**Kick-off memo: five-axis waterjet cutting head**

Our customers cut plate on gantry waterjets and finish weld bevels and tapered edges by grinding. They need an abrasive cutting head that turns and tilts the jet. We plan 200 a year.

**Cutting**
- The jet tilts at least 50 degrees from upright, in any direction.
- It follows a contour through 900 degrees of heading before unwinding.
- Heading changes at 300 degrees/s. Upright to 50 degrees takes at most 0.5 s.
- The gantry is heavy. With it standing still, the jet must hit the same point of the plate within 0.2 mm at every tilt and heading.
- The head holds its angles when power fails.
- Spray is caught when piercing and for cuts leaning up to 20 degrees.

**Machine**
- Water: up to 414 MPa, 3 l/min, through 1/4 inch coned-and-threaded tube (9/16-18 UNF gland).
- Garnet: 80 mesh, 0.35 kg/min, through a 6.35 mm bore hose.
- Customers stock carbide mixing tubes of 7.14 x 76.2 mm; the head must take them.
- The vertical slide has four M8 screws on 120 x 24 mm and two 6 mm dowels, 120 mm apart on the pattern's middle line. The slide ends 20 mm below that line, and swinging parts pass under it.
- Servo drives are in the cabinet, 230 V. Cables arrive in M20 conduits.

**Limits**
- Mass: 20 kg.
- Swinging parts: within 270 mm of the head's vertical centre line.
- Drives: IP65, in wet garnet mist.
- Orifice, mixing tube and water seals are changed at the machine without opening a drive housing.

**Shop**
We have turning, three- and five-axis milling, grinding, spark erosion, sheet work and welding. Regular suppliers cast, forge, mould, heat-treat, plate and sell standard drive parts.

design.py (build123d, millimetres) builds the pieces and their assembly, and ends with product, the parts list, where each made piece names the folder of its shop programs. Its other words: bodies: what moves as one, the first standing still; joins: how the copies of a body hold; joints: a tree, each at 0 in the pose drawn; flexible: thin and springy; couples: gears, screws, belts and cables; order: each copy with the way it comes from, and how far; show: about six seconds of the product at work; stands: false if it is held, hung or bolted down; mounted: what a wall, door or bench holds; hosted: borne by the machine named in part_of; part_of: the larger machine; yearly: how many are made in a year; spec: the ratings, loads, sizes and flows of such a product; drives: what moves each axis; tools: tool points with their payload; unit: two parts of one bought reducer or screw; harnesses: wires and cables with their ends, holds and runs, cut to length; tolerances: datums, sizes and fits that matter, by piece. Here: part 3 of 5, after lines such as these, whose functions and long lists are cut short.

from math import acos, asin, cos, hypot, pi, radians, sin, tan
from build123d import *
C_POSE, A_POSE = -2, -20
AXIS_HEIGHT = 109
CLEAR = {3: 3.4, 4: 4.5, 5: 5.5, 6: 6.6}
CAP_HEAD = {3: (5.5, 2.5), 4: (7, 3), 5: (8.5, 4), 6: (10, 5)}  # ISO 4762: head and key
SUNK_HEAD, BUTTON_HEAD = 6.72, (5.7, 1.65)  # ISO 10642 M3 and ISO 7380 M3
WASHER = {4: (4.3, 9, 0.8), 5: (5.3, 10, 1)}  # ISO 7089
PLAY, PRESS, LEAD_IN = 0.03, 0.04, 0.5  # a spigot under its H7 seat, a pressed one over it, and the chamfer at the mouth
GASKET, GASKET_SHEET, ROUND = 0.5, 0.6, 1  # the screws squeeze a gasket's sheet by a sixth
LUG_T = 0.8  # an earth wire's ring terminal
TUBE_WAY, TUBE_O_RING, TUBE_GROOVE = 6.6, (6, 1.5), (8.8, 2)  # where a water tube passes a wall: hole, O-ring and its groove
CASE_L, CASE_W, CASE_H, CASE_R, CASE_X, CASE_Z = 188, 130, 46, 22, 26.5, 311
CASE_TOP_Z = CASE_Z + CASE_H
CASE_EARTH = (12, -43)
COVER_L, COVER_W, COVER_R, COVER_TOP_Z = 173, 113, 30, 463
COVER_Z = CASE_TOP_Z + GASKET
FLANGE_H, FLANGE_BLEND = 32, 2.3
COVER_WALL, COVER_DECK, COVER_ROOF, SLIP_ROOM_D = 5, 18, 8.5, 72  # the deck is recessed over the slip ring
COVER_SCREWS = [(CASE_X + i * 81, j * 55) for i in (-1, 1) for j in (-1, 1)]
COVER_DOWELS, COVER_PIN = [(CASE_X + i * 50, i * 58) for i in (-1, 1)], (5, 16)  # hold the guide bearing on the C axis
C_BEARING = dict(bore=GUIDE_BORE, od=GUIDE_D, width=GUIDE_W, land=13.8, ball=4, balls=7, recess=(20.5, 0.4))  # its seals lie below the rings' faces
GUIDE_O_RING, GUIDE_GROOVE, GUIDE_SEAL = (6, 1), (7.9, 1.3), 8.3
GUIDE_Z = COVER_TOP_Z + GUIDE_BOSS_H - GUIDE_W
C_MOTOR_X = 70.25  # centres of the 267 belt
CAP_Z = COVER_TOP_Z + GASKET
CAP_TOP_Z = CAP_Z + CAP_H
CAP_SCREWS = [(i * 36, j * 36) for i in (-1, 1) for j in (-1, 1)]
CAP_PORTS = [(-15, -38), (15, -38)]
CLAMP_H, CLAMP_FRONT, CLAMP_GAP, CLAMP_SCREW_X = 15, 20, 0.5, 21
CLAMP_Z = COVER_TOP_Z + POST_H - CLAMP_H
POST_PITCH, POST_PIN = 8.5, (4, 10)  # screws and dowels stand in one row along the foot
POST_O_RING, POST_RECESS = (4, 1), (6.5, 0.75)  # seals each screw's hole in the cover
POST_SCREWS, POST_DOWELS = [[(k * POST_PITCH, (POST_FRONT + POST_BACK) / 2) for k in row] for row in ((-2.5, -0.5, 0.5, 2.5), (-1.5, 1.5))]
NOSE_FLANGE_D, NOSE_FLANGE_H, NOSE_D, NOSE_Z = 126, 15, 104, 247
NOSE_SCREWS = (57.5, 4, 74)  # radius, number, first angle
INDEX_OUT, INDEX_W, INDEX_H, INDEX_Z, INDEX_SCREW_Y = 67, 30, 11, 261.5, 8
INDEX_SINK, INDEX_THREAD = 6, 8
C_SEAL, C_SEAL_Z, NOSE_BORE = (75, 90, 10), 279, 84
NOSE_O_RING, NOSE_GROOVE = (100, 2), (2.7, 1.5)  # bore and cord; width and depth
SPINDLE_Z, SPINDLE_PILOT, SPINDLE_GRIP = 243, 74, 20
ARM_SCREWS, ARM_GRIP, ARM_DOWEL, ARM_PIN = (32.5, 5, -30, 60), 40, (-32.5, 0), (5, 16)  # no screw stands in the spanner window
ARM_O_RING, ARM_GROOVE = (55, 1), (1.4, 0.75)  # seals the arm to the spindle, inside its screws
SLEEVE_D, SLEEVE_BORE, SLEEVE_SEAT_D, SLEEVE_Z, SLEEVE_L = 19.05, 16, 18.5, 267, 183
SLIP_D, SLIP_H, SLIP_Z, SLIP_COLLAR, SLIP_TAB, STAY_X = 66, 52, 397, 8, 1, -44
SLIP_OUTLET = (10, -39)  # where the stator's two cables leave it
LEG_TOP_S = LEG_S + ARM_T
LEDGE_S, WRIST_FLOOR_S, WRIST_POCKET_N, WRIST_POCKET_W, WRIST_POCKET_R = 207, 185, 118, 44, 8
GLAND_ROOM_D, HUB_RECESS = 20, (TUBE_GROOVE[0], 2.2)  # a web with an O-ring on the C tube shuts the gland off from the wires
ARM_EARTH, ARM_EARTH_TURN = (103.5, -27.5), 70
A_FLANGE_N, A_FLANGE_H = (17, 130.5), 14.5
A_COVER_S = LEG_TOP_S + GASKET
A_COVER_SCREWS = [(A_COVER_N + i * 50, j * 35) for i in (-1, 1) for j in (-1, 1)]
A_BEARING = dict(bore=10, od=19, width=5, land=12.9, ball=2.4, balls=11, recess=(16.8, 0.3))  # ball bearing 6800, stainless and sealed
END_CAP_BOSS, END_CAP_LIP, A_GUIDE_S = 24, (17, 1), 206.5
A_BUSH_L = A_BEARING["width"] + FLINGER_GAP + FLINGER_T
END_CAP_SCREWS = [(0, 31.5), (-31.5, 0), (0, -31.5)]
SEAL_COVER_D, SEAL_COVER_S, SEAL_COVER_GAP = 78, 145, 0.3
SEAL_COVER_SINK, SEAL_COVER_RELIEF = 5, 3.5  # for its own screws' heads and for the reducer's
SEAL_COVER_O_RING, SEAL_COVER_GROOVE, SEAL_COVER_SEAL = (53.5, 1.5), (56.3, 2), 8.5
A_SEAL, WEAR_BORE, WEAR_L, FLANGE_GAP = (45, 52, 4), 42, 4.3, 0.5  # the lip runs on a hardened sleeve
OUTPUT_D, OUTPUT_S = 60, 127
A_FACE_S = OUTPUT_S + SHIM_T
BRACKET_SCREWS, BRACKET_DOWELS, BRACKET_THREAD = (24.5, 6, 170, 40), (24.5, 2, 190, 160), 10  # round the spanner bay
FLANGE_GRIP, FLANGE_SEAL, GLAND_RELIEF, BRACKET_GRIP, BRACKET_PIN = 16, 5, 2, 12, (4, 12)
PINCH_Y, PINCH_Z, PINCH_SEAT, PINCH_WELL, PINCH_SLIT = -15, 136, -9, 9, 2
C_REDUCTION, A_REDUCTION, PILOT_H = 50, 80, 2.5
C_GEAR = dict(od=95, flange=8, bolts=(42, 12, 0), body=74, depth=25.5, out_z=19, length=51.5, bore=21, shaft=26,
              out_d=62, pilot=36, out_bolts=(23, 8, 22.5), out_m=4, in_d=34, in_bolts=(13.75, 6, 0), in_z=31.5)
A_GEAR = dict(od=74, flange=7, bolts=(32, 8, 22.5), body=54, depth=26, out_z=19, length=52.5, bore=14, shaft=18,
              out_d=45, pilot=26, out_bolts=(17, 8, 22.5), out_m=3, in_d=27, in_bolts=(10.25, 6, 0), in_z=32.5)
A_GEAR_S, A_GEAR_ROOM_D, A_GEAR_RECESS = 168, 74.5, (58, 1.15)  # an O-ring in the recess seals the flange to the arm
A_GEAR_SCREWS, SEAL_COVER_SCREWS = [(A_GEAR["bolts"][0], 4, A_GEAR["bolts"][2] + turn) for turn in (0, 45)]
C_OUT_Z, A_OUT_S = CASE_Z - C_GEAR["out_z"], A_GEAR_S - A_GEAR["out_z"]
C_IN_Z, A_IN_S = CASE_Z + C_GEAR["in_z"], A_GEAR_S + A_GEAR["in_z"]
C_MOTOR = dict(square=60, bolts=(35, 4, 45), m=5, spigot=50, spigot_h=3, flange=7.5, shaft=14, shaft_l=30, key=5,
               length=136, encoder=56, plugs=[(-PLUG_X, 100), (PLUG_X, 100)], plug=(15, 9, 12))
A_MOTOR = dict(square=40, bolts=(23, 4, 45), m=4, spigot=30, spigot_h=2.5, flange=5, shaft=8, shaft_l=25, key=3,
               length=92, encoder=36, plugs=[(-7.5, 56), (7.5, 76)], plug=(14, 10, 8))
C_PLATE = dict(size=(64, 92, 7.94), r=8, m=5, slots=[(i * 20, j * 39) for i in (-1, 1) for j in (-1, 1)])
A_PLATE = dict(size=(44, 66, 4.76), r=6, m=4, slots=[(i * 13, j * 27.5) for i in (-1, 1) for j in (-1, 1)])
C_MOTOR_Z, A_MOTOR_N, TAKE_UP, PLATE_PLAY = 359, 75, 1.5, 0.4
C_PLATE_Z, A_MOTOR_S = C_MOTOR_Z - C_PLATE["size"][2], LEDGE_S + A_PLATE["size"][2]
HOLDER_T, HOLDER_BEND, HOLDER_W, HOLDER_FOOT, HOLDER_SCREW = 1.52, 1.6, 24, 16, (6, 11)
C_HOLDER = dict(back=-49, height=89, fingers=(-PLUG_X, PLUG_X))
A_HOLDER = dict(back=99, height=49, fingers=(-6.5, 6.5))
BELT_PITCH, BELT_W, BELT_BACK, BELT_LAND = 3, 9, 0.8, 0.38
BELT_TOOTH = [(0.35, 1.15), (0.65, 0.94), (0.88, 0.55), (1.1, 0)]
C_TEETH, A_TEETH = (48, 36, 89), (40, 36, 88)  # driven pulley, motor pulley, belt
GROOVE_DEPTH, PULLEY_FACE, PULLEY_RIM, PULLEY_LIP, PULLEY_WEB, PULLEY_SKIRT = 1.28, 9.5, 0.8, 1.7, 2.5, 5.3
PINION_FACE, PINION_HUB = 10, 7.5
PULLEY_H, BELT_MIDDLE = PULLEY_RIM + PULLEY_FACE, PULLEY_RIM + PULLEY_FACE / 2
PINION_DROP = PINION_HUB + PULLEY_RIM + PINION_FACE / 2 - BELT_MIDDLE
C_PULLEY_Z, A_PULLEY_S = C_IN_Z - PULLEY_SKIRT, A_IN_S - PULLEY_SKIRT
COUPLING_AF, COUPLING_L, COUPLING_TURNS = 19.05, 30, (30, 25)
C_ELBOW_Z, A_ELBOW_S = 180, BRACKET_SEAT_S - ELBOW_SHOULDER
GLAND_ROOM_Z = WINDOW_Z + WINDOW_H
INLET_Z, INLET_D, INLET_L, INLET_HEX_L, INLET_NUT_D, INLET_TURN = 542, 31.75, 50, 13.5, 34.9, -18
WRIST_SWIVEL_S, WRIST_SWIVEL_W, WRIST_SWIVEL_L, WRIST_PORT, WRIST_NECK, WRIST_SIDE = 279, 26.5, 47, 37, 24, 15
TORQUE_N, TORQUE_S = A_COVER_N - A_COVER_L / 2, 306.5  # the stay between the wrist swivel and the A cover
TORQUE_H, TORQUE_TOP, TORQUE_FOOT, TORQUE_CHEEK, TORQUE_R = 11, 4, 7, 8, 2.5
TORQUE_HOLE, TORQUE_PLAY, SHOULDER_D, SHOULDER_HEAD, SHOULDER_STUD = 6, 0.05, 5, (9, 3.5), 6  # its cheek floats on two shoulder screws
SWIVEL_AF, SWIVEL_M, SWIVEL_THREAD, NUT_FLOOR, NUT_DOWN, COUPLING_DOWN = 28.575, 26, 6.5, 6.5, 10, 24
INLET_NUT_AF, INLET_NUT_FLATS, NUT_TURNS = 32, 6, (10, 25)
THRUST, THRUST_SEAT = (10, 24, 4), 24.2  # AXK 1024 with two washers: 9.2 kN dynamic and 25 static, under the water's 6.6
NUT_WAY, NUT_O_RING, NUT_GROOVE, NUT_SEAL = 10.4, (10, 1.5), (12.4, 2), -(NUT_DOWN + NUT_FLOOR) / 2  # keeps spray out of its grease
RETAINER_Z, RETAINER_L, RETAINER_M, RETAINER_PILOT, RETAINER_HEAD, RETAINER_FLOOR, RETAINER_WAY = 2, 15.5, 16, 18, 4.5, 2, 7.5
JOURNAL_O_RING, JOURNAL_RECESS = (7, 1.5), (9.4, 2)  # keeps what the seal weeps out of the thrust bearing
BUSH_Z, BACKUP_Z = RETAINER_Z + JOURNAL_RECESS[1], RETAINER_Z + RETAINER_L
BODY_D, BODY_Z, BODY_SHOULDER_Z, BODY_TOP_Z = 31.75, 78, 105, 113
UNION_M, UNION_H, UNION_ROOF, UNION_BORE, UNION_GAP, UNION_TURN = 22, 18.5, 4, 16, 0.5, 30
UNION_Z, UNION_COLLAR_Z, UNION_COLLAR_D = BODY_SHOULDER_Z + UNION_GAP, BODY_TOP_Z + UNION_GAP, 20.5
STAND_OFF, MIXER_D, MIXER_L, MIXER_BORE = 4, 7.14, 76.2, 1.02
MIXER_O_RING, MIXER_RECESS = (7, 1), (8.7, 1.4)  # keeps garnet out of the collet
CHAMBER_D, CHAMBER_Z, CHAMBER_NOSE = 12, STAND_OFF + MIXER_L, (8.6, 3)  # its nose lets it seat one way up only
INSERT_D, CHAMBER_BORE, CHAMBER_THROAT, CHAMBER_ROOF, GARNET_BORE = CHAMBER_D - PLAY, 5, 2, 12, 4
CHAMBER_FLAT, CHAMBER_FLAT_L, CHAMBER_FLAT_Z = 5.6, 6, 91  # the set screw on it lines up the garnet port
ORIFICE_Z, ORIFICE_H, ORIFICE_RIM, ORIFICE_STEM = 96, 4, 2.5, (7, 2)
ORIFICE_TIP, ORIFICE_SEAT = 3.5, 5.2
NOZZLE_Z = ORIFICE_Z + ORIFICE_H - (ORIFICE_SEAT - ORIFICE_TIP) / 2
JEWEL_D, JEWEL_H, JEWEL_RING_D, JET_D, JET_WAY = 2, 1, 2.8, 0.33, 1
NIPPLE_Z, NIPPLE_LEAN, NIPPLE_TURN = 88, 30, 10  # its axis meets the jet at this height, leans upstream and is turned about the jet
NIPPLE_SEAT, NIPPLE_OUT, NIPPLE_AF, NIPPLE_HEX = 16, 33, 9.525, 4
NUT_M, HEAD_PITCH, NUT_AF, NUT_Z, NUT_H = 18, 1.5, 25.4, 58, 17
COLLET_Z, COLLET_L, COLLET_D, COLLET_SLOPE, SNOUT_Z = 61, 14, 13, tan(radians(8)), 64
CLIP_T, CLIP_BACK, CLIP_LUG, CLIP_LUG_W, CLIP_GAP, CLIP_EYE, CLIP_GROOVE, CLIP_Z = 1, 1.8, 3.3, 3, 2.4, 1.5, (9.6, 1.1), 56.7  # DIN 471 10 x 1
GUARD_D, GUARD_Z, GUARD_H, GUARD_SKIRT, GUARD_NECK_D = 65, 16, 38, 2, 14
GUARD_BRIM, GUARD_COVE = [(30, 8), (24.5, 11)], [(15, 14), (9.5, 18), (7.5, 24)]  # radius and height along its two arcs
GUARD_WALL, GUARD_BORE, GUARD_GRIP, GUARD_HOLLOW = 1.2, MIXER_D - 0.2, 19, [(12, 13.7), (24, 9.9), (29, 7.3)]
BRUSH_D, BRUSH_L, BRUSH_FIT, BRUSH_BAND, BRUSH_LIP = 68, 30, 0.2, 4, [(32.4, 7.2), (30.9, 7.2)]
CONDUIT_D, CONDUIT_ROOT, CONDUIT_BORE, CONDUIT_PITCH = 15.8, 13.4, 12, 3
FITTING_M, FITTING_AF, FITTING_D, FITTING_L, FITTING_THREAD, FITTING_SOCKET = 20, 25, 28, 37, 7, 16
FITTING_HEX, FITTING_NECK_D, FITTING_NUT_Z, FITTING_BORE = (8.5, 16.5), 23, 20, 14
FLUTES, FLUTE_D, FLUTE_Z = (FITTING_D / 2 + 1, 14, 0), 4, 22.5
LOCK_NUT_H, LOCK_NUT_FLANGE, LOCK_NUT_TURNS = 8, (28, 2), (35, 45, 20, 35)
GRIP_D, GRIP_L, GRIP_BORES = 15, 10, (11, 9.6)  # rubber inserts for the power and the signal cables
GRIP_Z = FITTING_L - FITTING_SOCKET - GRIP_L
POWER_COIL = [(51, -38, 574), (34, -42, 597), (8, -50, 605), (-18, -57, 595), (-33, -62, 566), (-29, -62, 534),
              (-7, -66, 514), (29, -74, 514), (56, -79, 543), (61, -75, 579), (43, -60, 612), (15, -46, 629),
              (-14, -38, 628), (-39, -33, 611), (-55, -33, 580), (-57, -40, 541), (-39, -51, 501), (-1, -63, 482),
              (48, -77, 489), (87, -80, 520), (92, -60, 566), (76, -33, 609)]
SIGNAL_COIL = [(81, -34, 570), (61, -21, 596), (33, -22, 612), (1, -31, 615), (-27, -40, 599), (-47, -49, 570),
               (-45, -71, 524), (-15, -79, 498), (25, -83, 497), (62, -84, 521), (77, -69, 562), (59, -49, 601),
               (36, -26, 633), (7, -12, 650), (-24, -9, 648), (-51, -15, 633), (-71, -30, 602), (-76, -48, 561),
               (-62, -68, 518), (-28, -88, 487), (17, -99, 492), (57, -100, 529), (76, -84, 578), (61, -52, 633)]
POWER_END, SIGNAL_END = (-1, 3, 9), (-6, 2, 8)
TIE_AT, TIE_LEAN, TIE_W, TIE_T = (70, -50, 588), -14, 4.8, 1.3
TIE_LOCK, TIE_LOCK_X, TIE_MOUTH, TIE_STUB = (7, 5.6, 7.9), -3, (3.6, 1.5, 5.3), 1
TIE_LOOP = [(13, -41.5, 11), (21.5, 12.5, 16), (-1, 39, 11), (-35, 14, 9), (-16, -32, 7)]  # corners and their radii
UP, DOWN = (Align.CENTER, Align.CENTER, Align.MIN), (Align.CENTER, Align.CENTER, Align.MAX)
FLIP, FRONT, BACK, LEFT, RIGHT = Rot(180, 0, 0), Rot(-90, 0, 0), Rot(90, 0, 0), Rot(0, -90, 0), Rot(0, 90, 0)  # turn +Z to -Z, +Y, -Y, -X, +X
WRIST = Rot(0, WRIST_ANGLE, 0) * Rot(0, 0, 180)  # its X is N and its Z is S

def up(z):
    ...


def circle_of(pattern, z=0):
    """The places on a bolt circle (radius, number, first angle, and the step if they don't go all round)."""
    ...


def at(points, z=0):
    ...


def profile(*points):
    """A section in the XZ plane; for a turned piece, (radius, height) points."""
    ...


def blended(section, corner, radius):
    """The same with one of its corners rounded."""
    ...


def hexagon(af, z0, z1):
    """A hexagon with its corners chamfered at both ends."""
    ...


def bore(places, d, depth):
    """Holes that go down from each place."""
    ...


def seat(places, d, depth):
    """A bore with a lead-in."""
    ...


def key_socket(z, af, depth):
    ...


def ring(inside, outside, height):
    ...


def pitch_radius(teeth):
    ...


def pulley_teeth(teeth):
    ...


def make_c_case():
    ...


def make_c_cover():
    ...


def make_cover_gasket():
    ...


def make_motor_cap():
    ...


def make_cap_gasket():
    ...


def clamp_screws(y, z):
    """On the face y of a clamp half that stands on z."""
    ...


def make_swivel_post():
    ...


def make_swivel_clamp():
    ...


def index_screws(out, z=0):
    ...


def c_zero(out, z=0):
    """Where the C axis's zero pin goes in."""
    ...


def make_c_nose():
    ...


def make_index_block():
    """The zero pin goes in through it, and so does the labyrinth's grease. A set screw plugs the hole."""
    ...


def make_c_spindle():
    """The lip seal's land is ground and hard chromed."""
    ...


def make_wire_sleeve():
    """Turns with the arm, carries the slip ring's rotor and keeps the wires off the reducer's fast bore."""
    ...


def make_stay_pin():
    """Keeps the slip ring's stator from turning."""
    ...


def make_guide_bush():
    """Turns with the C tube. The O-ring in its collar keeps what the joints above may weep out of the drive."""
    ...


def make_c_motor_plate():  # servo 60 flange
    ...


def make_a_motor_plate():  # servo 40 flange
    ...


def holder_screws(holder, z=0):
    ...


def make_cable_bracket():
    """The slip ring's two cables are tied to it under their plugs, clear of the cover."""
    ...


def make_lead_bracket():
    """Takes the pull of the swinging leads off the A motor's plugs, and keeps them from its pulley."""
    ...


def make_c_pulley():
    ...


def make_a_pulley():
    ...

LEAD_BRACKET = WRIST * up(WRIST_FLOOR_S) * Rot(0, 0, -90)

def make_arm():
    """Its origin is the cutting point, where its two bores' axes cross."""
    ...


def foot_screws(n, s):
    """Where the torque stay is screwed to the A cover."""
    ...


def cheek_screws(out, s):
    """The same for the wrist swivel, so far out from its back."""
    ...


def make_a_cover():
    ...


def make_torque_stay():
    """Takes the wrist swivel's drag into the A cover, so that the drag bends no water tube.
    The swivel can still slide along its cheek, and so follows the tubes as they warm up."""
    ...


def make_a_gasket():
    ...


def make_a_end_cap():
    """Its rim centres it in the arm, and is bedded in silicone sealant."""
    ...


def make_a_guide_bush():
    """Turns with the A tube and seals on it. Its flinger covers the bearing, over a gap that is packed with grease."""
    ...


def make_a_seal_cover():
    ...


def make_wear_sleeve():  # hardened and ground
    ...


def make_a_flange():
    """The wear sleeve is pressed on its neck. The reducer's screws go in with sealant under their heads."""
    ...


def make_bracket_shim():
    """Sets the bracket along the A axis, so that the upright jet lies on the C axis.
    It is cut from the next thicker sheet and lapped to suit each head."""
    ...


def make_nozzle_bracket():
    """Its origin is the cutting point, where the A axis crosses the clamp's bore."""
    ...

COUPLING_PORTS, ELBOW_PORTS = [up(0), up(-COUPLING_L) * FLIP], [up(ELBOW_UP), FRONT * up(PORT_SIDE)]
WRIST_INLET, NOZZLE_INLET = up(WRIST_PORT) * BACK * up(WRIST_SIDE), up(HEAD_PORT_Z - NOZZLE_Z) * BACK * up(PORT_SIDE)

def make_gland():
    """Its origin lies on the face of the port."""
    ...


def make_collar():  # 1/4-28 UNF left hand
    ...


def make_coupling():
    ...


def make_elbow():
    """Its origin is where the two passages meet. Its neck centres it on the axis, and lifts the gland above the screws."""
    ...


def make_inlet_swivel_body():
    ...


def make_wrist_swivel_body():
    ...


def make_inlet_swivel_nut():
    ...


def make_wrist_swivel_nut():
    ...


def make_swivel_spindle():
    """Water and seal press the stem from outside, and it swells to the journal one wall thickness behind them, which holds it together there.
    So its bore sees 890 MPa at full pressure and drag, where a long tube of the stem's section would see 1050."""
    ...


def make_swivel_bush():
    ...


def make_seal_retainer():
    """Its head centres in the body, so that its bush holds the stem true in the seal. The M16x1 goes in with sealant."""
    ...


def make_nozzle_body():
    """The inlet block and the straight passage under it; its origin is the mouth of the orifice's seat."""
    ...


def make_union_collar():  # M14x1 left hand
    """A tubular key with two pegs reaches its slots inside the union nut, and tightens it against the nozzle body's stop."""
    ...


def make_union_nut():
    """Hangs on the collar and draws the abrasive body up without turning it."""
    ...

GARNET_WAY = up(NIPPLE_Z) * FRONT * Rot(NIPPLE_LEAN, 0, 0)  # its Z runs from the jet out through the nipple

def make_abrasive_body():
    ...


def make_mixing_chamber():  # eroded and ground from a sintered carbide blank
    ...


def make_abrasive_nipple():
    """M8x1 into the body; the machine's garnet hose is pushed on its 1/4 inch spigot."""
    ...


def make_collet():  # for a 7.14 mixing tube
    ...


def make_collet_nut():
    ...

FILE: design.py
def make_splash_guard():
    """Soft polyurethane, for piercing and cuts that lean up to 20 degrees; it is pulled off for steeper bevels.
    Its thin brim folds if it meets the work, and spares the mixing tube."""
    r, inside, grip = GUARD_D / 2, GUARD_D / 2 - GUARD_WALL, GUARD_BORE / 2
    with BuildPart() as guard:
        with BuildSketch(Plane.XZ):
            with BuildLine():
                Polyline((inside, GUARD_SKIRT), (inside, 0), (r, 0), (r, GUARD_SKIRT))
                ThreePointArc((r, GUARD_SKIRT), *GUARD_BRIM)
                Line(GUARD_BRIM[-1], GUARD_COVE[0])
                ThreePointArc(*GUARD_COVE)
                Polyline(GUARD_COVE[-1], (GUARD_NECK_D / 2, GUARD_H), (grip, GUARD_H), (grip, GUARD_H - GUARD_GRIP), *GUARD_HOLLOW[:2])
                ThreePointArc(*GUARD_HOLLOW[1:], (inside, GUARD_SKIRT))
            make_face()
        revolve(axis=Axis.Z)
    return guard.part


# ======== Bought parts

def make_mixing_tube():
    r = MIXER_D / 2
    with BuildPart() as tube:
        revolve(profile((MIXER_BORE / 2, 0), (1.5, 0), (r, 7), (r, MIXER_L - LEAD_IN), (r - LEAD_IN / 2, MIXER_L),
                        (2.3, MIXER_L), (MIXER_BORE / 2, MIXER_L - 8)), Axis.Z)
    return tube.part


def make_orifice_mount():
    """Comes with its jewel set in a soft ring and its jet tested. The cone goes up, and the stem down into the chamber."""
    r, stem, tip, pocket, floor = INSERT_D / 2, ORIFICE_STEM[0] / 2, ORIFICE_TIP / 2, JEWEL_RING_D / 2, ORIFICE_H - JEWEL_H
    with BuildPart() as mount:
        revolve(profile((JET_WAY / 2, -ORIFICE_STEM[1]), (stem, -ORIFICE_STEM[1]), (stem, 0), (r - 0.3, 0), (r, 0.3), (r, ORIFICE_RIM),
                        (tip + ORIFICE_H - ORIFICE_RIM, ORIFICE_RIM), (tip, ORIFICE_H), (pocket, ORIFICE_H), (pocket, floor), (JET_WAY / 2, floor)), Axis.Z)
    return mount.part


def make_circlip():
    inner, across = CLIP_GROOVE[0] / 2, (CLIP_GAP + CLIP_LUG_W) / 2
    eyes = inner + CLIP_LUG - CLIP_EYE
    with BuildPart() as clip:
        with BuildSketch():
            with Locations((0, 0.2 * CLIP_BACK)):
                Circle(inner + 0.8 * CLIP_BACK)
            with Locations((-across, 0), (across, 0)):
                Rectangle(CLIP_LUG_W, inner + CLIP_LUG, align=(Align.CENTER, Align.MAX))
            Circle(inner + CLIP_LUG, mode=Mode.INTERSECT)
            Circle(inner, mode=Mode.SUBTRACT)
            Rectangle(CLIP_GAP, inner + CLIP_LUG, align=(Align.CENTER, Align.MAX), mode=Mode.SUBTRACT)
            with Locations(*[(i * across, -eyes * cos(asin(across / eyes))) for i in (-1, 1)]):
                Circle(CLIP_EYE / 2, mode=Mode.SUBTRACT)
        extrude(amount=CLIP_T)
    return clip.part


def make_guard_brush():
    """Soft bristles in a polyurethane band, drawn straight, as they hang clear of the plate; its origin is on the guard's rim.
    The band grips the rim, and its lip rests on the brim, so that the plate can't drag it off."""
    r, grip, room = BRUSH_D / 2, (GUARD_D - BRUSH_FIT) / 2, (GUARD_D + BRUSH_FIT) / 2
    with BuildPart() as brush:
        revolve(profile((room, -BRUSH_L), (r, -BRUSH_L), (r, BRUSH_BAND), *BRUSH_LIP, (grip, BRUSH_BAND), (grip, 0), (room, 0)), Axis.Z)
    return brush.part


def make_reducer_housing(gear):
    with BuildPart() as housing:
        with Locations(up(-gear["depth"])):
            Cylinder((gear["body"] - PLAY) / 2, gear["depth"] + gear["out_z"] - 1, align=UP)
        chamfer(housing.edges().filter_by(GeomType.CIRCLE), 0.8)
        Cylinder((gear["od"] - PLAY) / 2, gear["flange"], align=UP)
        bore(circle_of(gear["bolts"], gear["flange"]), 3.5, gear["flange"])
        bore([up(gear["out_z"])], gear["out_d"] + 0.9, gear["out_z"] - 2)  # the output turns in here, on its crossed rollers
        Hole(gear["shaft"] / 2 + 0.45)
    return housing.part


def make_reducer_output(gear):
    with BuildPart() as disc:
        with Locations(up(gear["out_z"])):
            Cylinder(gear["out_d"] / 2, gear["out_z"] - 2.3, align=DOWN)
        chamfer(disc.edges().filter_by(GeomType.CIRCLE), 0.5)
        bore(circle_of(gear["out_bolts"], gear["out_z"]), gear["out_m"], 1.5 * gear["out_m"])
        seat([up(gear["out_z"])], gear["pilot"], PILOT_H + LEAD_IN)
        Hole(gear["shaft"] / 2 + 0.45)
    return disc.part


def make_reducer_input(gear):
    with BuildPart() as shaft:
        with Locations(up(-gear["in_z"])):
            Cylinder(gear["shaft"] / 2, gear["length"], align=UP)
            Cylinder((gear["in_d"] - PLAY) / 2, gear["in_z"] - gear["depth"] - 0.4, align=UP)
        chamfer(shaft.edges().group_by(Axis.Z)[0], LEAD_IN)
        bore([p * FLIP for p in circle_of(gear["in_bolts"], -gear["in_z"])], 3, 4.5)
        Hole(gear["bore"] / 2)
    return shaft.part


def make_motor_housing(motor):
    body = motor["length"] - 0.3 * motor["encoder"]
    with BuildPart() as housing:
        Box(motor["square"], motor["square"], body, align=DOWN)
        chamfer(housing.edges().filter_by(Axis.Z), 0.06 * motor["square"])
        Box(motor["encoder"], motor["encoder"], motor["length"], align=DOWN)
        bore(circle_of(motor["bolts"], -motor["flange"]), 2 * CLEAR[motor["m"]] + 2, motor["length"])  # room for the screws
        Cylinder((motor["spigot"] - PLAY) / 2, motor["spigot_h"], align=UP)
        bore(circle_of(motor["bolts"]), CLEAR[motor["m"]], motor["flange"])
        with Locations(*[(x, motor["square"] / 2, -z) for x, z in motor["plugs"]]):  # outlets for power and encoder
            Box(*motor["plug"], align=(Align.CENTER, Align.MIN, Align.CENTER))
        bore([up(motor["spigot_h"])], motor["shaft"] + 0.2, motor["spigot_h"] + 0.8 * motor["length"])
    return housing.part


def make_motor_shaft(motor):
    r, key = motor["shaft"] / 2, motor["key"]
    with BuildPart() as shaft:
        with Locations(up(motor["shaft_l"])):
            Cylinder(r, motor["shaft_l"] + 0.75 * motor["length"], align=DOWN)
        chamfer(shaft.edges().group_by(Axis.Z)[-1], 0.08 * r)
        with Locations((r + 0.4 * key, 0, 0.58 * motor["shaft_l"])):
            Box(r, key, 0.6 * motor["shaft_l"], align=(Align.MAX, Align.CENTER, Align.CENTER))
    return shaft.part


def make_motor_pulley(teeth, motor):
    r, rim = motor["shaft"] / 2, pitch_radius(teeth) + PULLEY_LIP
    with BuildPart() as pulley:
        Cylinder(r + 6, PINION_HUB, align=UP)
        with Locations(up(PINION_HUB), up(PINION_HUB + PULLEY_RIM + PINION_FACE)):
            Cylinder(rim, PULLEY_RIM, align=UP)
        extrude(up(PINION_HUB + PULLEY_RIM) * pulley_teeth(teeth), PINION_FACE)
        Hole(r)
        Box(r + 0.46 * motor["key"], motor["key"], 60, align=(Align.MIN, Align.CENTER, Align.CENTER), mode=Mode.SUBTRACT)
        bore([up(PINION_HUB / 2) * BACK], 4, rim)
    return pulley.part


def make_belt(teeth, centres):
    r1, r2 = map(pitch_radius, teeth[:2])
    a = asin((r1 - r2) / centres)
    run, wrap = centres * cos(a), r2 * (pi - 2 * a)

    def point(s, h):  # s along the pitch line from the top of the driven pulley, h outside it
        if s < run:
            return (r1 + h) * sin(a) + s * cos(a), (r1 + h) * cos(a) - s * sin(a)
        if s < run + wrap:
            t = pi / 2 - a - (s - run) / r2
            return centres + (r2 + h) * cos(t), (r2 + h) * sin(t)
        s -= run + wrap
        if s < run:
            return centres + (r2 + h) * sin(a) - s * cos(a), -(r2 + h) * cos(a) - s * sin(a)
        t = a - pi / 2 - (s - run) / r1
        return (r1 + h) * cos(t), (r1 + h) * sin(t)

    tooth = [(-u, depth) for u, depth in BELT_TOOTH[::-1]] + BELT_TOOTH
    corners = [point(s, BELT_BACK) for s in (0, run, run + wrap, 2 * run + wrap)]
    with BuildPart() as belt:
        with BuildSketch():
            with BuildLine():
                Line(corners[0], corners[1])
                ThreePointArc(corners[1], (centres + r2 + BELT_BACK, 0), corners[2])
                Line(corners[2], corners[3])
                ThreePointArc(corners[3], (-r1 - BELT_BACK, 0), corners[0])
            make_face()
            Polygon(*[point((k + 0.5) * BELT_PITCH + u, -BELT_LAND - depth) for k in range(teeth[2]) for u, depth in tooth][::-1], align=None, mode=Mode.SUBTRACT)
        extrude(amount=BELT_W / 2, both=True)
    return belt.part


def make_lip_seal(shaft, outside, width):
    """Fitted with its lip toward the spray: the reducers keep their grease in by themselves."""
    r, h = shaft / 2, (outside - shaft) / 2
    section = [(0.93, 0), (1, 0.1), (1, 0.9), (0.93, 1), (0.72, 1), (0.72, 0.28), (0.34, 0.28), (0.34, 0.95), (0.23, 0.95), (0, 0.72), (0.2, 0.28), (0.22, 0)]
    with BuildPart() as seal:
        revolve(profile(*[(r + a * h, b * width) for a, b in section]), Axis.Z)
    return seal.part


def make_o_ring(inside, cord):
    with BuildPart() as o_ring:
        Torus((inside + cord) / 2, cord / 2)
    return o_ring.part


def ball_track(bearing):
    return (bearing["bore"] + bearing["od"]) / 4


def make_bearing_outer_ring(bearing):
    with BuildPart() as outer:
        Cylinder(bearing["od"] / 2, bearing["width"], align=UP)
        Hole(bearing["land"] / 2 + 0.1)
        bore([up(bearing["width"]), FLIP], *bearing["recess"])
        with Locations(up(bearing["width"] / 2)), PolarLocations(ball_track(bearing), bearing["balls"]):
            Sphere(bearing["ball"] / 2)
    return outer.part


def make_bearing_inner_ring(bearing):
    with BuildPart() as inner:
        Cylinder(bearing["land"] / 2, bearing["width"], align=UP)
        Hole(bearing["bore"] / 2)
        with Locations(up(bearing["width"] / 2)):
            Torus(ball_track(bearing), bearing["ball"] / 2 + 0.02, mode=Mode.SUBTRACT)
    return inner.part


def make_slip_ring_stator():
    with BuildPart() as stator:
        Cylinder(SLIP_D / 2, SLIP_H, align=UP)
        with BuildSketch():  # spring tab for the stay pin
            with Locations((STAY_X / 2, 0)):
                SlotCenterToCenter(-STAY_X, 12)
            with Locations((STAY_X, 0)):
                Circle(CLEAR[4] / 2, mode=Mode.SUBTRACT)
        extrude(amount=SLIP_TAB)
        with Locations((0, SLIP_OUTLET[1] + 2)):
            Box(2 * SLIP_OUTLET[0], 14, 20, align=UP)
        Hole(20.1)
    return stator.part


def make_slip_ring_rotor():
    with BuildPart() as rotor:
        with Locations(up(-SLIP_COLLAR)):
            Cylinder(20, SLIP_COLLAR + SLIP_H, align=UP)
        Hole(SLEEVE_D / 2 + 0.02)
        bore([Pos(-20, 0, -SLIP_COLLAR / 2) * LEFT], 4, 40)
    return rotor.part

def make_conduit_fitting():
    """Straight fitting, M20x1.5, with a fluted cap nut; its origin is on the wall that it screws into."""
    r, m, neck, socket = FITTING_D / 2, FITTING_M / 2, FITTING_NECK_D / 2, CONDUIT_D / 2 + 0.1
    claw = FITTING_L - FITTING_SOCKET + 2.5 * CONDUIT_PITCH
    with BuildPart() as flute:
        revolve(blended(profile((0, 0), (FLUTE_D / 2, 0), (FLUTE_D / 2, FITTING_L), (0, FITTING_L)), (FLUTE_D / 2, 0), 0.45 * FLUTE_D), Axis.Z)
    with BuildPart() as fitting:
        revolve(profile((0, -FITTING_THREAD), (m - 1, -FITTING_THREAD), (m, 1 - FITTING_THREAD), (m, FITTING_HEX[0]), (neck, FITTING_HEX[0]),
                        (neck, FITTING_NUT_Z), (r - LEAD_IN, FITTING_NUT_Z), (r, FITTING_NUT_Z + LEAD_IN), (r, FITTING_L - 6), (r - 1, FITTING_L - 2.5),
                        (r - 4, FITTING_L), (0, FITTING_L)), Axis.Z)
        add(hexagon(FITTING_AF, *FITTING_HEX))
        add([place * flute.part for place in circle_of(FLUTES, FLUTE_Z)], mode=Mode.SUBTRACT)
        Hole(FITTING_BORE / 2)
        bore([up(FITTING_L)], 2 * socket, FITTING_SOCKET)
        bore([up(GRIP_Z + GRIP_L)], GRIP_D, GRIP_L)
        revolve(profile((socket, claw - 0.5), (socket, claw + 0.5), (socket - 0.75, claw)), Axis.Z)  # the claw that catches a corrugation
    return fitting.part


def make_lock_nut():
    """M20x1.5; its flange carries a sealing lip."""
    with BuildPart() as nut:
        Cylinder(LOCK_NUT_FLANGE[0] / 2, LOCK_NUT_FLANGE[1], align=UP)
        add(hexagon(FITTING_AF, LOCK_NUT_FLANGE[1] / 2, LOCK_NUT_H))
        Hole(FITTING_M / 2)
    return nut.part


def make_cable_grip(bundle):
    """The fitting's cap nut squeezes it onto the cables' jackets."""
    return ring(bundle, GRIP_D, GRIP_L)


def conduit_path(port, coil, way):
    """The centre line, from the floor of the socket on the motor cap to that of the free fitting."""
    mouth, rise, way = Vector(C_MOTOR_X + port[0], port[1], CAP_TOP_Z + FITTING_L), Vector(0, 0, 1), Vector(way).normalized()
    with BuildLine() as path:
        Line(mouth - rise * FITTING_SOCKET, mouth + rise * 3)
        Spline(mouth + rise * 3, *coil, tangents=(rise, way), tangent_scalars=(1, 1))
        Line(coil[-1], Vector(coil[-1]) + way * FITTING_SOCKET)
    return path.wire()


def make_conduit(port, coil, way):
    path = conduit_path(port, coil, way)
    ribs = round(path.length / CONDUIT_PITCH)
    groove = (0.25, CONDUIT_D), (0.5, CONDUIT_ROOT), (0.75, CONDUIT_D)
    stations = [(0, CONDUIT_D), *[((k + part) / ribs, d) for k in range(ribs) for part, d in groove], (1, CONDUIT_D)]
    planes, across = [], Vector(1, 0, 0)
    for u, _ in stations:
        along = path % u
        across = (across - along * across.dot(along)).normalized()
        planes.append(Plane(path @ u, across, along))
    outside = [Edge.make_circle(d / 2, plane) for plane, (_, d) in zip(planes, stations)]
    inside = [Edge.make_circle(CONDUIT_BORE / 2, plane) for plane in planes[:-3:6] + planes[-1:]]
    walls = [Face.make_surface_from_curves(a, b) for circles in (outside, inside) for a, b in zip(circles, circles[1:])]
    with BuildPart() as conduit:
        add(Solid(Shell(walls + [Face(Wire([outside[k]]), [Wire([inside[k]])]) for k in (0, -1)])), clean=False)
    return conduit.part


def make_cable_tie():
    sunk = (Align.CENTER, Align.MAX, Align.CENTER)
    with BuildPart() as lock:  # the clipped tail stands out of its mouth
        Box(*TIE_LOCK, align=sunk)
        fillet(lock.edges().filter_by(Axis.Y), ROUND)
        Box(*TIE_MOUTH, align=sunk, mode=Mode.SUBTRACT)
        with Locations((0, TIE_STUB)):
            Box(TIE_T, TIE_STUB + TIE_MOUTH[1], TIE_W, align=sunk)
    with BuildPart() as tie:
        with BuildSketch(mode=Mode.PRIVATE) as bundle:
            Polygon(*[(x, y) for x, y, _ in TIE_LOOP], align=None)
            for x, y, radius in TIE_LOOP:
                fillet(bundle.vertices().sort_by_distance((x, y, 0))[0], radius)
        with BuildSketch():
            offset(bundle.sketch, TIE_T)
            add(bundle.sketch, mode=Mode.SUBTRACT)
        extrude(amount=TIE_W / 2, both=True)
        add(Pos(TIE_LOCK_X, bundle.sketch.bounding_box().max.Y + TIE_LOCK[1]) * lock.part)
    return tie.part


def make_cap_screw(d, length):
    head, key = CAP_HEAD[d]
    with BuildPart() as screw:
        revolve(profile((0, -length), (0.38 * d, -length), (d / 2, 0.12 * d - length), (d / 2, 0), (head / 2, 0),
                        (head / 2, 0.9 * d), (head / 2 - 0.1 * d, d), (0, d)), Axis.Z)
        key_socket(d, key, 0.55 * d)
    return screw.part


def make_shoulder_screw(length):
    """M4; its origin is under the head."""
    r, head, h, tip = SHOULDER_D / 2, SHOULDER_HEAD[0] / 2, SHOULDER_HEAD[1], -length - SHOULDER_STUD
    with BuildPart() as screw:
        revolve(profile((0, tip), (1.5, tip), (2, tip + LEAD_IN), (2, -length), (r, -length), (r, 0), (head, 0), (head, h - LEAD_IN),
                        (head - LEAD_IN, h), (0, h)), Axis.Z)
        key_socket(h, 3, 2)
    return screw.part


def make_sunk_screw(length):
    with BuildPart() as screw:
        revolve(profile((0, -length), (1.2, -length), (1.5, 0.3 - length), (1.5, -1.86), (3.36, 0), (0, 0)), Axis.Z)
        key_socket(0, 2, 1.3)
    return screw.part


def make_button_screw(length):
    r, h = BUTTON_HEAD[0] / 2, BUTTON_HEAD[1]
    with BuildPart() as screw:
        with BuildSketch(Plane.XZ):
            with BuildLine():
                shank = Polyline((1.25, h), (0, h), (0, -length), (1.15, -length), (1.5, 0.36 - length), (1.5, 0), (r, 0), (r, 0.25))
                RadiusArc(shank @ 1, shank @ 0, -4)
            make_face()
        revolve(axis=Axis.Z)
        key_socket(h, 2, 1.1)
    return screw.part


def make_set_screw(length):
    with BuildPart() as screw:
        revolve(profile((0, -length), (1.55, -length), (2, 0.48 - length), (2, 0), (0, 0)), Axis.Z)
        key_socket(0, 2, 1.95)
    return screw.part


def make_dowel(d, length):
    with BuildPart() as dowel:
        Cylinder(d / 2, length, align=UP)
        chamfer(dowel.edges().filter_by(GeomType.CIRCLE), 0.1 * d)
    return dowel.part


# ======== Places

HEAD = up(AXIS_HEIGHT) * Rot(90, 0, 0)  # what stands still
ARM = HEAD * Rot(0, 0, C_POSE)  # what turns with C
LEG = ARM * WRIST  # the same, along the A axis
TILT = LEG * Rot(0, 0, A_POSE)  # what turns with A
NOZZLE = TILT * WRIST.inverse()  # the same, along the jet
MIXER = NOZZLE * Rot(0, 0, NIPPLE_TURN)  # the abrasive body and what it holds

SQUEEZED = up((GASKET - GASKET_SHEET) / 2)
C_REDUCER, A_REDUCER = up(CASE_Z) * FLIP, up(A_GEAR_S) * FLIP
C_DRIVE, A_DRIVE = HEAD * Pos(C_MOTOR_X, 0), LEG * Pos(A_MOTOR_N, 0)
C_SERVO, A_SERVO = C_DRIVE * up(C_MOTOR_Z) * FLIP, A_DRIVE * Rot(0, 0, 90) * up(A_MOTOR_S) * FLIP
C_EARTH, A_EARTH = HEAD * Pos(*CASE_EARTH, CASE_TOP_Z), LEG * Pos(*ARM_EARTH, LEG_TOP_S) * Rot(0, 0, ARM_EARTH_TURN)
C_PINION = C_DRIVE * up(C_PULLEY_Z - PINION_DROP)
A_PINION = A_DRIVE * Rot(0, 0, 90) * up(A_PULLEY_S - PINION_DROP)
SWIVELS = [HEAD * up(INLET_Z), LEG * up(WRIST_SWIVEL_S)]
ELBOWS = [ARM * up(C_ELBOW_Z), TILT * up(A_ELBOW_S)]
COUPLINGS = [place * up(-COUPLING_DOWN) * Rot(0, 0, turn) for place, turn in zip(SWIVELS, COUPLING_TURNS)]
PORTS = [  # in the order in which the water passes them
    *[COUPLINGS[0] * port for port in COUPLING_PORTS], *[ELBOWS[0] * port for port in ELBOW_PORTS], SWIVELS[1] * WRIST_INLET,
    *[COUPLINGS[1] * port for port in COUPLING_PORTS], *[ELBOWS[1] * port for port in ELBOW_PORTS],
    NOZZLE * up(NOZZLE_Z) * NOZZLE_INLET]
INLET = SWIVELS[0] * Rot(0, 0, INLET_TURN)
INLET_PORT = INLET * up(INLET_L)
FITTINGS = [C_DRIVE * Pos(x, y, CAP_TOP_Z) * Rot(0, 0, 20) for x, y in CAP_PORTS] + [
    HEAD * Plane(coil[-1], z_dir=way).location * up(FITTING_L) * FLIP for coil, way in ((POWER_COIL, POWER_END), (SIGNAL_COIL, SIGNAL_END))]
LOCK_NUTS = FITTINGS[:2] + [place * up(LOCK_NUT_H) * FLIP for place in FITTINGS[2:]]


def tube_place(tips):
    return Plane(tips[0], tips[1] - tips[0], (0, tips[0].Y, 0)).location


if __name__ == "__main__":
    screw = {size: make_cap_screw(*size) for size in [(3, 6), (3, 8), (3, 16), (3, 20), (3, 25), (4, 10), (4, 12), (4, 16), (4, 20), (4, 25),
                                                      (5, 14), (5, 16), (5, 20), (5, 25), (5, 50), (5, 60), (6, 25), (6, 30), (6, 45)]}
    gland, collar, coupling, elbow, fitting = make_gland(), make_collar(), make_coupling(), make_elbow(), make_conduit_fitting()
    assembly = Compound(children=[
        HEAD * up(CASE_Z) * make_c_case(),  # C case-1
        *[HEAD * p * make_dowel(*COVER_PIN) for p in at(COVER_DOWELS, CASE_TOP_Z - COVER_PIN[1] / 2)],  # Cover dowel
        HEAD * up(CASE_TOP_Z) * SQUEEZED * make_cover_gasket(),  # Cover gasket-1
        HEAD * up(COVER_Z) * make_c_cover(),  # C cover-1
        *[HEAD * Pos(x, y, COVER_Z + FLANGE_H) * screw[6, 45] for x, y in COVER_SCREWS],  # Cover screw
        C_DRIVE * up(COVER_TOP_Z) * SQUEEZED * make_cap_gasket(),  # Cap gasket-1
        C_DRIVE * up(CAP_Z) * make_motor_cap(),  # Motor cap-1
        *[C_DRIVE * Pos(x, y, CAP_TOP_Z) * screw[5, 60] for x, y in CAP_SCREWS],  # Cap screw
        *[place * fitting for place in FITTINGS[:2]],  # Conduit fitting
        *[place * fitting for place in FITTINGS[2:]],  # Conduit end fitting
        *[place * Rot(0, 0, turn) * make_lock_nut() for place, turn in zip(LOCK_NUTS, LOCK_NUT_TURNS)],  # Lock nut
        FITTINGS[0] * up(GRIP_Z) * make_cable_grip(GRIP_BORES[0]),  # Power cable grip-1
        FITTINGS[1] * up(GRIP_Z) * make_cable_grip(GRIP_BORES[1]),  # Signal cable grip-1
        HEAD * make_conduit(CAP_PORTS[0], POWER_COIL, POWER_END),  # Power conduit-1
        HEAD * make_conduit(CAP_PORTS[1], SIGNAL_COIL, SIGNAL_END),  # Signal conduit-1
        HEAD * Pos(*TIE_AT) * Rot(0, TIE_LEAN, 0) * make_cable_tie(),  # Cable tie-1
        HEAD * up(COVER_TOP_Z) * make_swivel_post(),  # Swivel post-1
        *[HEAD * Pos(x, y, COVER_TOP_Z - COVER_ROOF) * FLIP * screw[4, 16] for x, y in POST_SCREWS],  # Post screw
        *[HEAD * p * make_o_ring(*POST_O_RING) for p in at(POST_SCREWS, COVER_TOP_Z - POST_RECESS[1] / 2)],  # Post O-ring
        *[HEAD * p * make_dowel(*POST_PIN) for p in at(POST_DOWELS, COVER_TOP_Z - POST_PIN[1] / 2)],  # Post dowel
        HEAD * up(CLAMP_Z) * make_swivel_clamp(),  # Swivel clamp-1
        *[HEAD * p * screw[6, 30] for p in clamp_screws(CLAMP_FRONT, CLAMP_Z)],  # Clamp screw
        HEAD * up(GUIDE_Z) * make_bearing_outer_ring(C_BEARING),  # Guide bearing outer ring-1
        HEAD * up(GUIDE_Z) * make_bearing_inner_ring(C_BEARING),  # Guide bearing inner ring-1
        HEAD * up(GUIDE_Z) * make_guide_bush(),  # Guide bush-1
        HEAD * up(GUIDE_Z + GUIDE_SEAL) * make_o_ring(*GUIDE_O_RING),  # Guide O-ring-1
        HEAD * up(NOSE_Z) * make_c_nose(),  # C nose-1
        *[HEAD * p * FLIP * screw[6, 25] for p in circle_of(NOSE_SCREWS, CASE_Z - NOSE_FLANGE_H)],  # Nose screw
        HEAD * up(C_SEAL_Z + C_SEAL[2]) * FLIP * make_lip_seal(*C_SEAL),  # C lip seal-1
        HEAD * up(CASE_Z - NOSE_GROOVE[1] / 2) * make_o_ring(*NOSE_O_RING),  # Nose O-ring-1
        HEAD * up(INDEX_Z) * make_index_block(),  # Index block-1
        *[HEAD * p * screw[4, 16] for p in index_screws(INDEX_OUT - INDEX_SINK, INDEX_Z)],  # Index screw
        HEAD * c_zero(NOSE_D / 2 + 10, INDEX_Z) * make_set_screw(10),  # Index plug-1

        HEAD * C_REDUCER * make_reducer_housing(C_GEAR),  # C reducer housing-1
        ARM * C_REDUCER * make_reducer_output(C_GEAR),  # C reducer output-1
        HEAD * C_REDUCER * make_reducer_input(C_GEAR),  # C reducer input-1
        *[HEAD * C_REDUCER * p * screw[3, 16] for p in circle_of(C_GEAR["bolts"], C_GEAR["flange"])],  # C reducer screw
        ARM * up(SPINDLE_Z) * make_c_spindle(),  # C spindle-1
        *[ARM * p * FLIP * screw[4, 25] for p in circle_of(C_GEAR["out_bolts"], C_OUT_Z - SPINDLE_GRIP)],  # Spindle screw
        ARM * up(SLEEVE_Z) * make_wire_sleeve(),  # Wire sleeve-1
        HEAD * up(C_PULLEY_Z) * make_c_pulley(),  # C pulley-1
        *[HEAD * p * screw[3, 6] for p in circle_of(C_GEAR["in_bolts"], C_IN_Z + PULLEY_WEB)],  # C pulley screw
        C_DRIVE * up(C_PLATE_Z) * make_c_motor_plate(),  # C motor plate-1
        *[C_DRIVE * p * ring(*WASHER[5]) for p in at(C_PLATE["slots"], C_MOTOR_Z)],  # C plate washer
        *[C_DRIVE * p * screw[5, 16] for p in at(C_PLATE["slots"], C_MOTOR_Z + WASHER[5][2])],  # C plate screw
        C_DRIVE * up(C_MOTOR_Z) * make_cable_bracket(),  # Cable bracket-1
        *[C_DRIVE * p * screw[3, 6] for p in holder_screws(C_HOLDER, C_MOTOR_Z + HOLDER_T)],  # Cable bracket screw
        C_SERVO * make_motor_housing(C_MOTOR),  # C motor housing-1
        C_SERVO * make_motor_shaft(C_MOTOR),  # C motor shaft-1
        *[C_DRIVE * p * screw[5, 14] for p in circle_of(C_MOTOR["bolts"], C_MOTOR_Z + C_MOTOR["flange"])],  # C motor screw
        C_PINION * make_motor_pulley(C_TEETH[1], C_MOTOR),  # C motor pulley-1
        C_PINION * up(PINION_HUB / 2) * FRONT * up(C_MOTOR["shaft"] / 2 + 5) * make_set_screw(5),  # Pulley set screw-1
        HEAD * up(C_PULLEY_Z + BELT_MIDDLE) * make_belt(C_TEETH, C_MOTOR_X),  # C belt-1
        HEAD * up(SLIP_Z) * make_slip_ring_stator(),  # Slip ring stator-1
        ARM * up(SLIP_Z) * make_slip_ring_rotor(),  # Slip ring rotor-1
        *[ARM * up(SLIP_Z - SLIP_COLLAR / 2) * Rot(0, i * 90, 0) * up(SLEEVE_D / 2 + 10) * make_set_screw(10) for i in (-1, 1)],  # Rotor set screw
        HEAD * Pos(STAY_X, 0, CASE_TOP_Z) * make_stay_pin(),  # Stay pin-1
        HEAD * Pos(STAY_X, 0, SLIP_Z + SLIP_TAB) * screw[4, 10],  # Stay screw-1
        C_EARTH * up(LUG_T) * screw[4, 10],  # Earth screw-1

        ARM * make_arm(),  # Arm-1
        *[ARM * p * FLIP * screw[5, 50] for p in circle_of(ARM_SCREWS, SPINDLE_Z - ARM_GRIP)],  # Arm screw
        ARM * Pos(*ARM_DOWEL, SPINDLE_Z - ARM_PIN[1] / 2) * make_dowel(*ARM_PIN),  # Arm dowel-1
        ARM * up(GLAND_ROOM_Z + HUB_RECESS[1] - TUBE_O_RING[1] / 2) * make_o_ring(*TUBE_O_RING),  # Hub O-ring-1
        ARM * up(SPINDLE_Z - ARM_GROOVE[1] / 2) * make_o_ring(*ARM_O_RING),  # Arm O-ring-1
        A_EARTH * up(LUG_T) * screw[4, 10],  # Earth screw-2
        ARM * LEAD_BRACKET * make_lead_bracket(),  # Lead bracket-1
        *[ARM * LEAD_BRACKET * p * screw[3, 8] for p in holder_screws(A_HOLDER, HOLDER_T)],  # Lead bracket screw
        LEG * A_REDUCER * make_reducer_housing(A_GEAR),  # A reducer housing-1
        TILT * A_REDUCER * make_reducer_output(A_GEAR),  # A reducer output-1
        LEG * A_REDUCER * make_reducer_input(A_GEAR),  # A reducer input-1
        LEG * up(A_GEAR_S + A_GEAR_RECESS[1] / 2) * make_o_ring(*SEAL_COVER_O_RING),  # A reducer O-ring-1
        *[LEG * p * FLIP * screw[3, 16] for p in circle_of(A_GEAR_SCREWS, A_GEAR_S - A_GEAR["flange"])],  # A reducer screw
        LEG * up(SEAL_COVER_S) * make_a_seal_cover(),  # A seal cover-1
        *[LEG * p * FLIP * screw[3, 25] for p in circle_of(SEAL_COVER_SCREWS, SEAL_COVER_S + SEAL_COVER_SINK)],  # Seal cover screw
        LEG * up(SEAL_COVER_S + A_SEAL[2]) * FLIP * make_lip_seal(*A_SEAL),  # A lip seal-1
        LEG * up(SEAL_COVER_S + SEAL_COVER_SEAL) * make_o_ring(*SEAL_COVER_O_RING),  # Seal cover O-ring-1
        LEG * up(A_PULLEY_S) * make_a_pulley(),  # A pulley-1
        *[LEG * p * make_button_screw(6) for p in circle_of(A_GEAR["in_bolts"], A_IN_S + PULLEY_WEB)],  # A pulley screw
        A_DRIVE * up(LEDGE_S) * make_a_motor_plate(),  # A motor plate-1
        *[A_DRIVE * p * ring(*WASHER[4]) for p in at(A_PLATE["slots"], A_MOTOR_S)],  # A plate washer
        *[A_DRIVE * p * screw[4, 12] for p in at(A_PLATE["slots"], A_MOTOR_S + WASHER[4][2])],  # A plate screw
        A_SERVO * make_motor_housing(A_MOTOR),  # A motor housing-1
        A_SERVO * make_motor_shaft(A_MOTOR),  # A motor shaft-1
        *[A_DRIVE * p * screw[4, 10] for p in circle_of(A_MOTOR["bolts"], A_MOTOR_S + A_MOTOR["flange"])],  # A motor screw
        A_PINION * make_motor_pulley(A_TEETH[1], A_MOTOR),  # A motor pulley-1
        A_PINION * up(PINION_HUB / 2) * FRONT * up(A_MOTOR["shaft"] / 2 + 5) * make_set_screw(5),  # Pulley set screw-2
        LEG * up(A_PULLEY_S + BELT_MIDDLE) * make_belt(A_TEETH, A_MOTOR_N),  # A belt-1
        LEG * up(LEDGE_S) * make_a_end_cap(),  # A end cap-1
        LEG * up(A_GUIDE_S) * make_bearing_outer_ring(A_BEARING),  # A guide bearing outer ring-1
        LEG * up(A_GUIDE_S) * make_bearing_inner_ring(A_BEARING),  # A guide bearing inner ring-1
        LEG * up(A_GUIDE_S) * make_a_guide_bush(),  # A guide bush-1
        LEG * up(A_GUIDE_S + A_BUSH_L / 2) * make_o_ring(*GUIDE_O_RING),  # A guide O-ring-1
        *[LEG * Pos(n, y, LEG_TOP_S) * make_sunk_screw(10) for n, y in END_CAP_SCREWS],  # End cap screw
        LEG * up(LEG_TOP_S) * SQUEEZED * make_a_gasket(),  # A gasket-1
        LEG * up(A_COVER_S) * make_a_cover(),  # A cover-1
        *[LEG * Pos(n, y, A_COVER_S + A_FLANGE_H) * screw[5, 25] for n, y in A_COVER_SCREWS],  # A cover screw

        TILT * up(A_FACE_S) * make_a_flange(),  # A flange-1
        TILT * up(SEAL_COVER_S - FLANGE_GAP) * make_wear_sleeve(),  # Wear sleeve-1
        TILT * up(A_FACE_S + FLANGE_SEAL) * make_o_ring(*TUBE_O_RING),  # Flange O-ring-1
        *[TILT * p * FLIP * screw[3, 20] for p in circle_of(A_GEAR["out_bolts"], A_OUT_S - FLANGE_GRIP)],  # Flange screw
        TILT * up(OUTPUT_S) * make_bracket_shim(),  # Bracket shim-1
        NOZZLE * make_nozzle_bracket(),  # Nozzle bracket-1
        *[TILT * p * FLIP * screw[4, 20] for p in circle_of(BRACKET_SCREWS, OUTPUT_S - BRACKET_GRIP)],  # Bracket screw
        *[TILT * p * make_dowel(*BRACKET_PIN) for p in circle_of(BRACKET_DOWELS, A_FACE_S - BRACKET_PIN[1] / 2)],  # Bracket dowel
        NOZZLE * Pos(PINCH_SEAT, PINCH_Y, PINCH_Z) * LEFT * screw[5, 20],  # Pinch screw-1
        NOZZLE * up(NOZZLE_Z) * make_nozzle_body(),  # Nozzle body-1
        NOZZLE * up(UNION_Z) * Rot(0, 0, UNION_TURN) * make_union_nut(),  # Union nut-1
        NOZZLE * up(UNION_COLLAR_Z) * make_union_collar(),  # Union collar-1
        MIXER * up(BODY_Z) * make_abrasive_body(),  # Abrasive body-1
        MIXER * up(CHAMBER_Z) * make_mixing_chamber(),  # Mixing chamber-1
        MIXER * up(CHAMBER_FLAT_Z) * BACK * up(CHAMBER_FLAT + 10) * make_set_screw(10),  # Chamber set screw-1
        NOZZLE * up(ORIFICE_Z) * make_orifice_mount(),  # Orifice mount-1
        NOZZLE * up(ORIFICE_Z + ORIFICE_H - JEWEL_H) * ring(JET_D, JEWEL_D, JEWEL_H),  # Orifice jewel-1
        NOZZLE * up(ORIFICE_Z + ORIFICE_H - JEWEL_H) * ring(JEWEL_D, JEWEL_RING_D, JEWEL_H),  # Orifice ring-1
        MIXER * GARNET_WAY * up(NIPPLE_SEAT) * make_abrasive_nipple(),  # Abrasive nipple-1
        NOZZLE * up(STAND_OFF) * make_mixing_tube(),  # Mixing tube-1
        NOZZLE * up(CHAMBER_Z - MIXER_RECESS[1] / 2) * make_o_ring(*MIXER_O_RING),  # Mixing tube O-ring-1
        NOZZLE * up(COLLET_Z) * make_collet(),  # Collet-1
        NOZZLE * up(NUT_Z) * make_collet_nut(),  # Collet nut-1
        NOZZLE * up(CLIP_Z) * make_circlip(),  # Collet circlip-1

        NOZZLE * up(GUARD_Z) * make_splash_guard(),  # Splash guard-1
        NOZZLE * up(GUARD_Z) * make_guard_brush(),  # Guard brush-1

        INLET * make_inlet_swivel_body(),  # Inlet swivel body-1
        SWIVELS[0] * Rot(0, 0, NUT_TURNS[0]) * make_inlet_swivel_nut(),  # Inlet swivel nut-1
        SWIVELS[1] * make_wrist_swivel_body(),  # Wrist swivel body-1
        SWIVELS[1] * Rot(0, 0, NUT_TURNS[1]) * make_wrist_swivel_nut(),  # Wrist swivel nut-1
        LEG * up(TORQUE_S) * make_torque_stay(),  # Torque stay-1
        *[LEG * p * screw[4, 16] for p in foot_screws(TORQUE_N - TORQUE_FOOT, TORQUE_S)],  # Torque stay screw
        *[LEG * p * make_shoulder_screw(TORQUE_CHEEK) for p in cheek_screws(TORQUE_CHEEK, TORQUE_S)],  # Shoulder screw
        *[place * make_swivel_spindle() for place in SWIVELS],  # Swivel spindle
        *[place * up(BUSH_Z) * make_swivel_bush() for place in SWIVELS],  # Swivel bush
        *[place * up(-NUT_FLOOR) * ring(*THRUST) for place in SWIVELS],  # Thrust bearing
        *[place * up(NUT_SEAL) * make_o_ring(*NUT_O_RING) for place in SWIVELS],  # Nut O-ring
        *[place * up(BUSH_Z - JOURNAL_O_RING[1] / 2) * make_o_ring(*JOURNAL_O_RING) for place in SWIVELS],  # Journal O-ring
        *[place * up(RETAINER_Z) * make_seal_retainer() for place in SWIVELS],  # Seal retainer
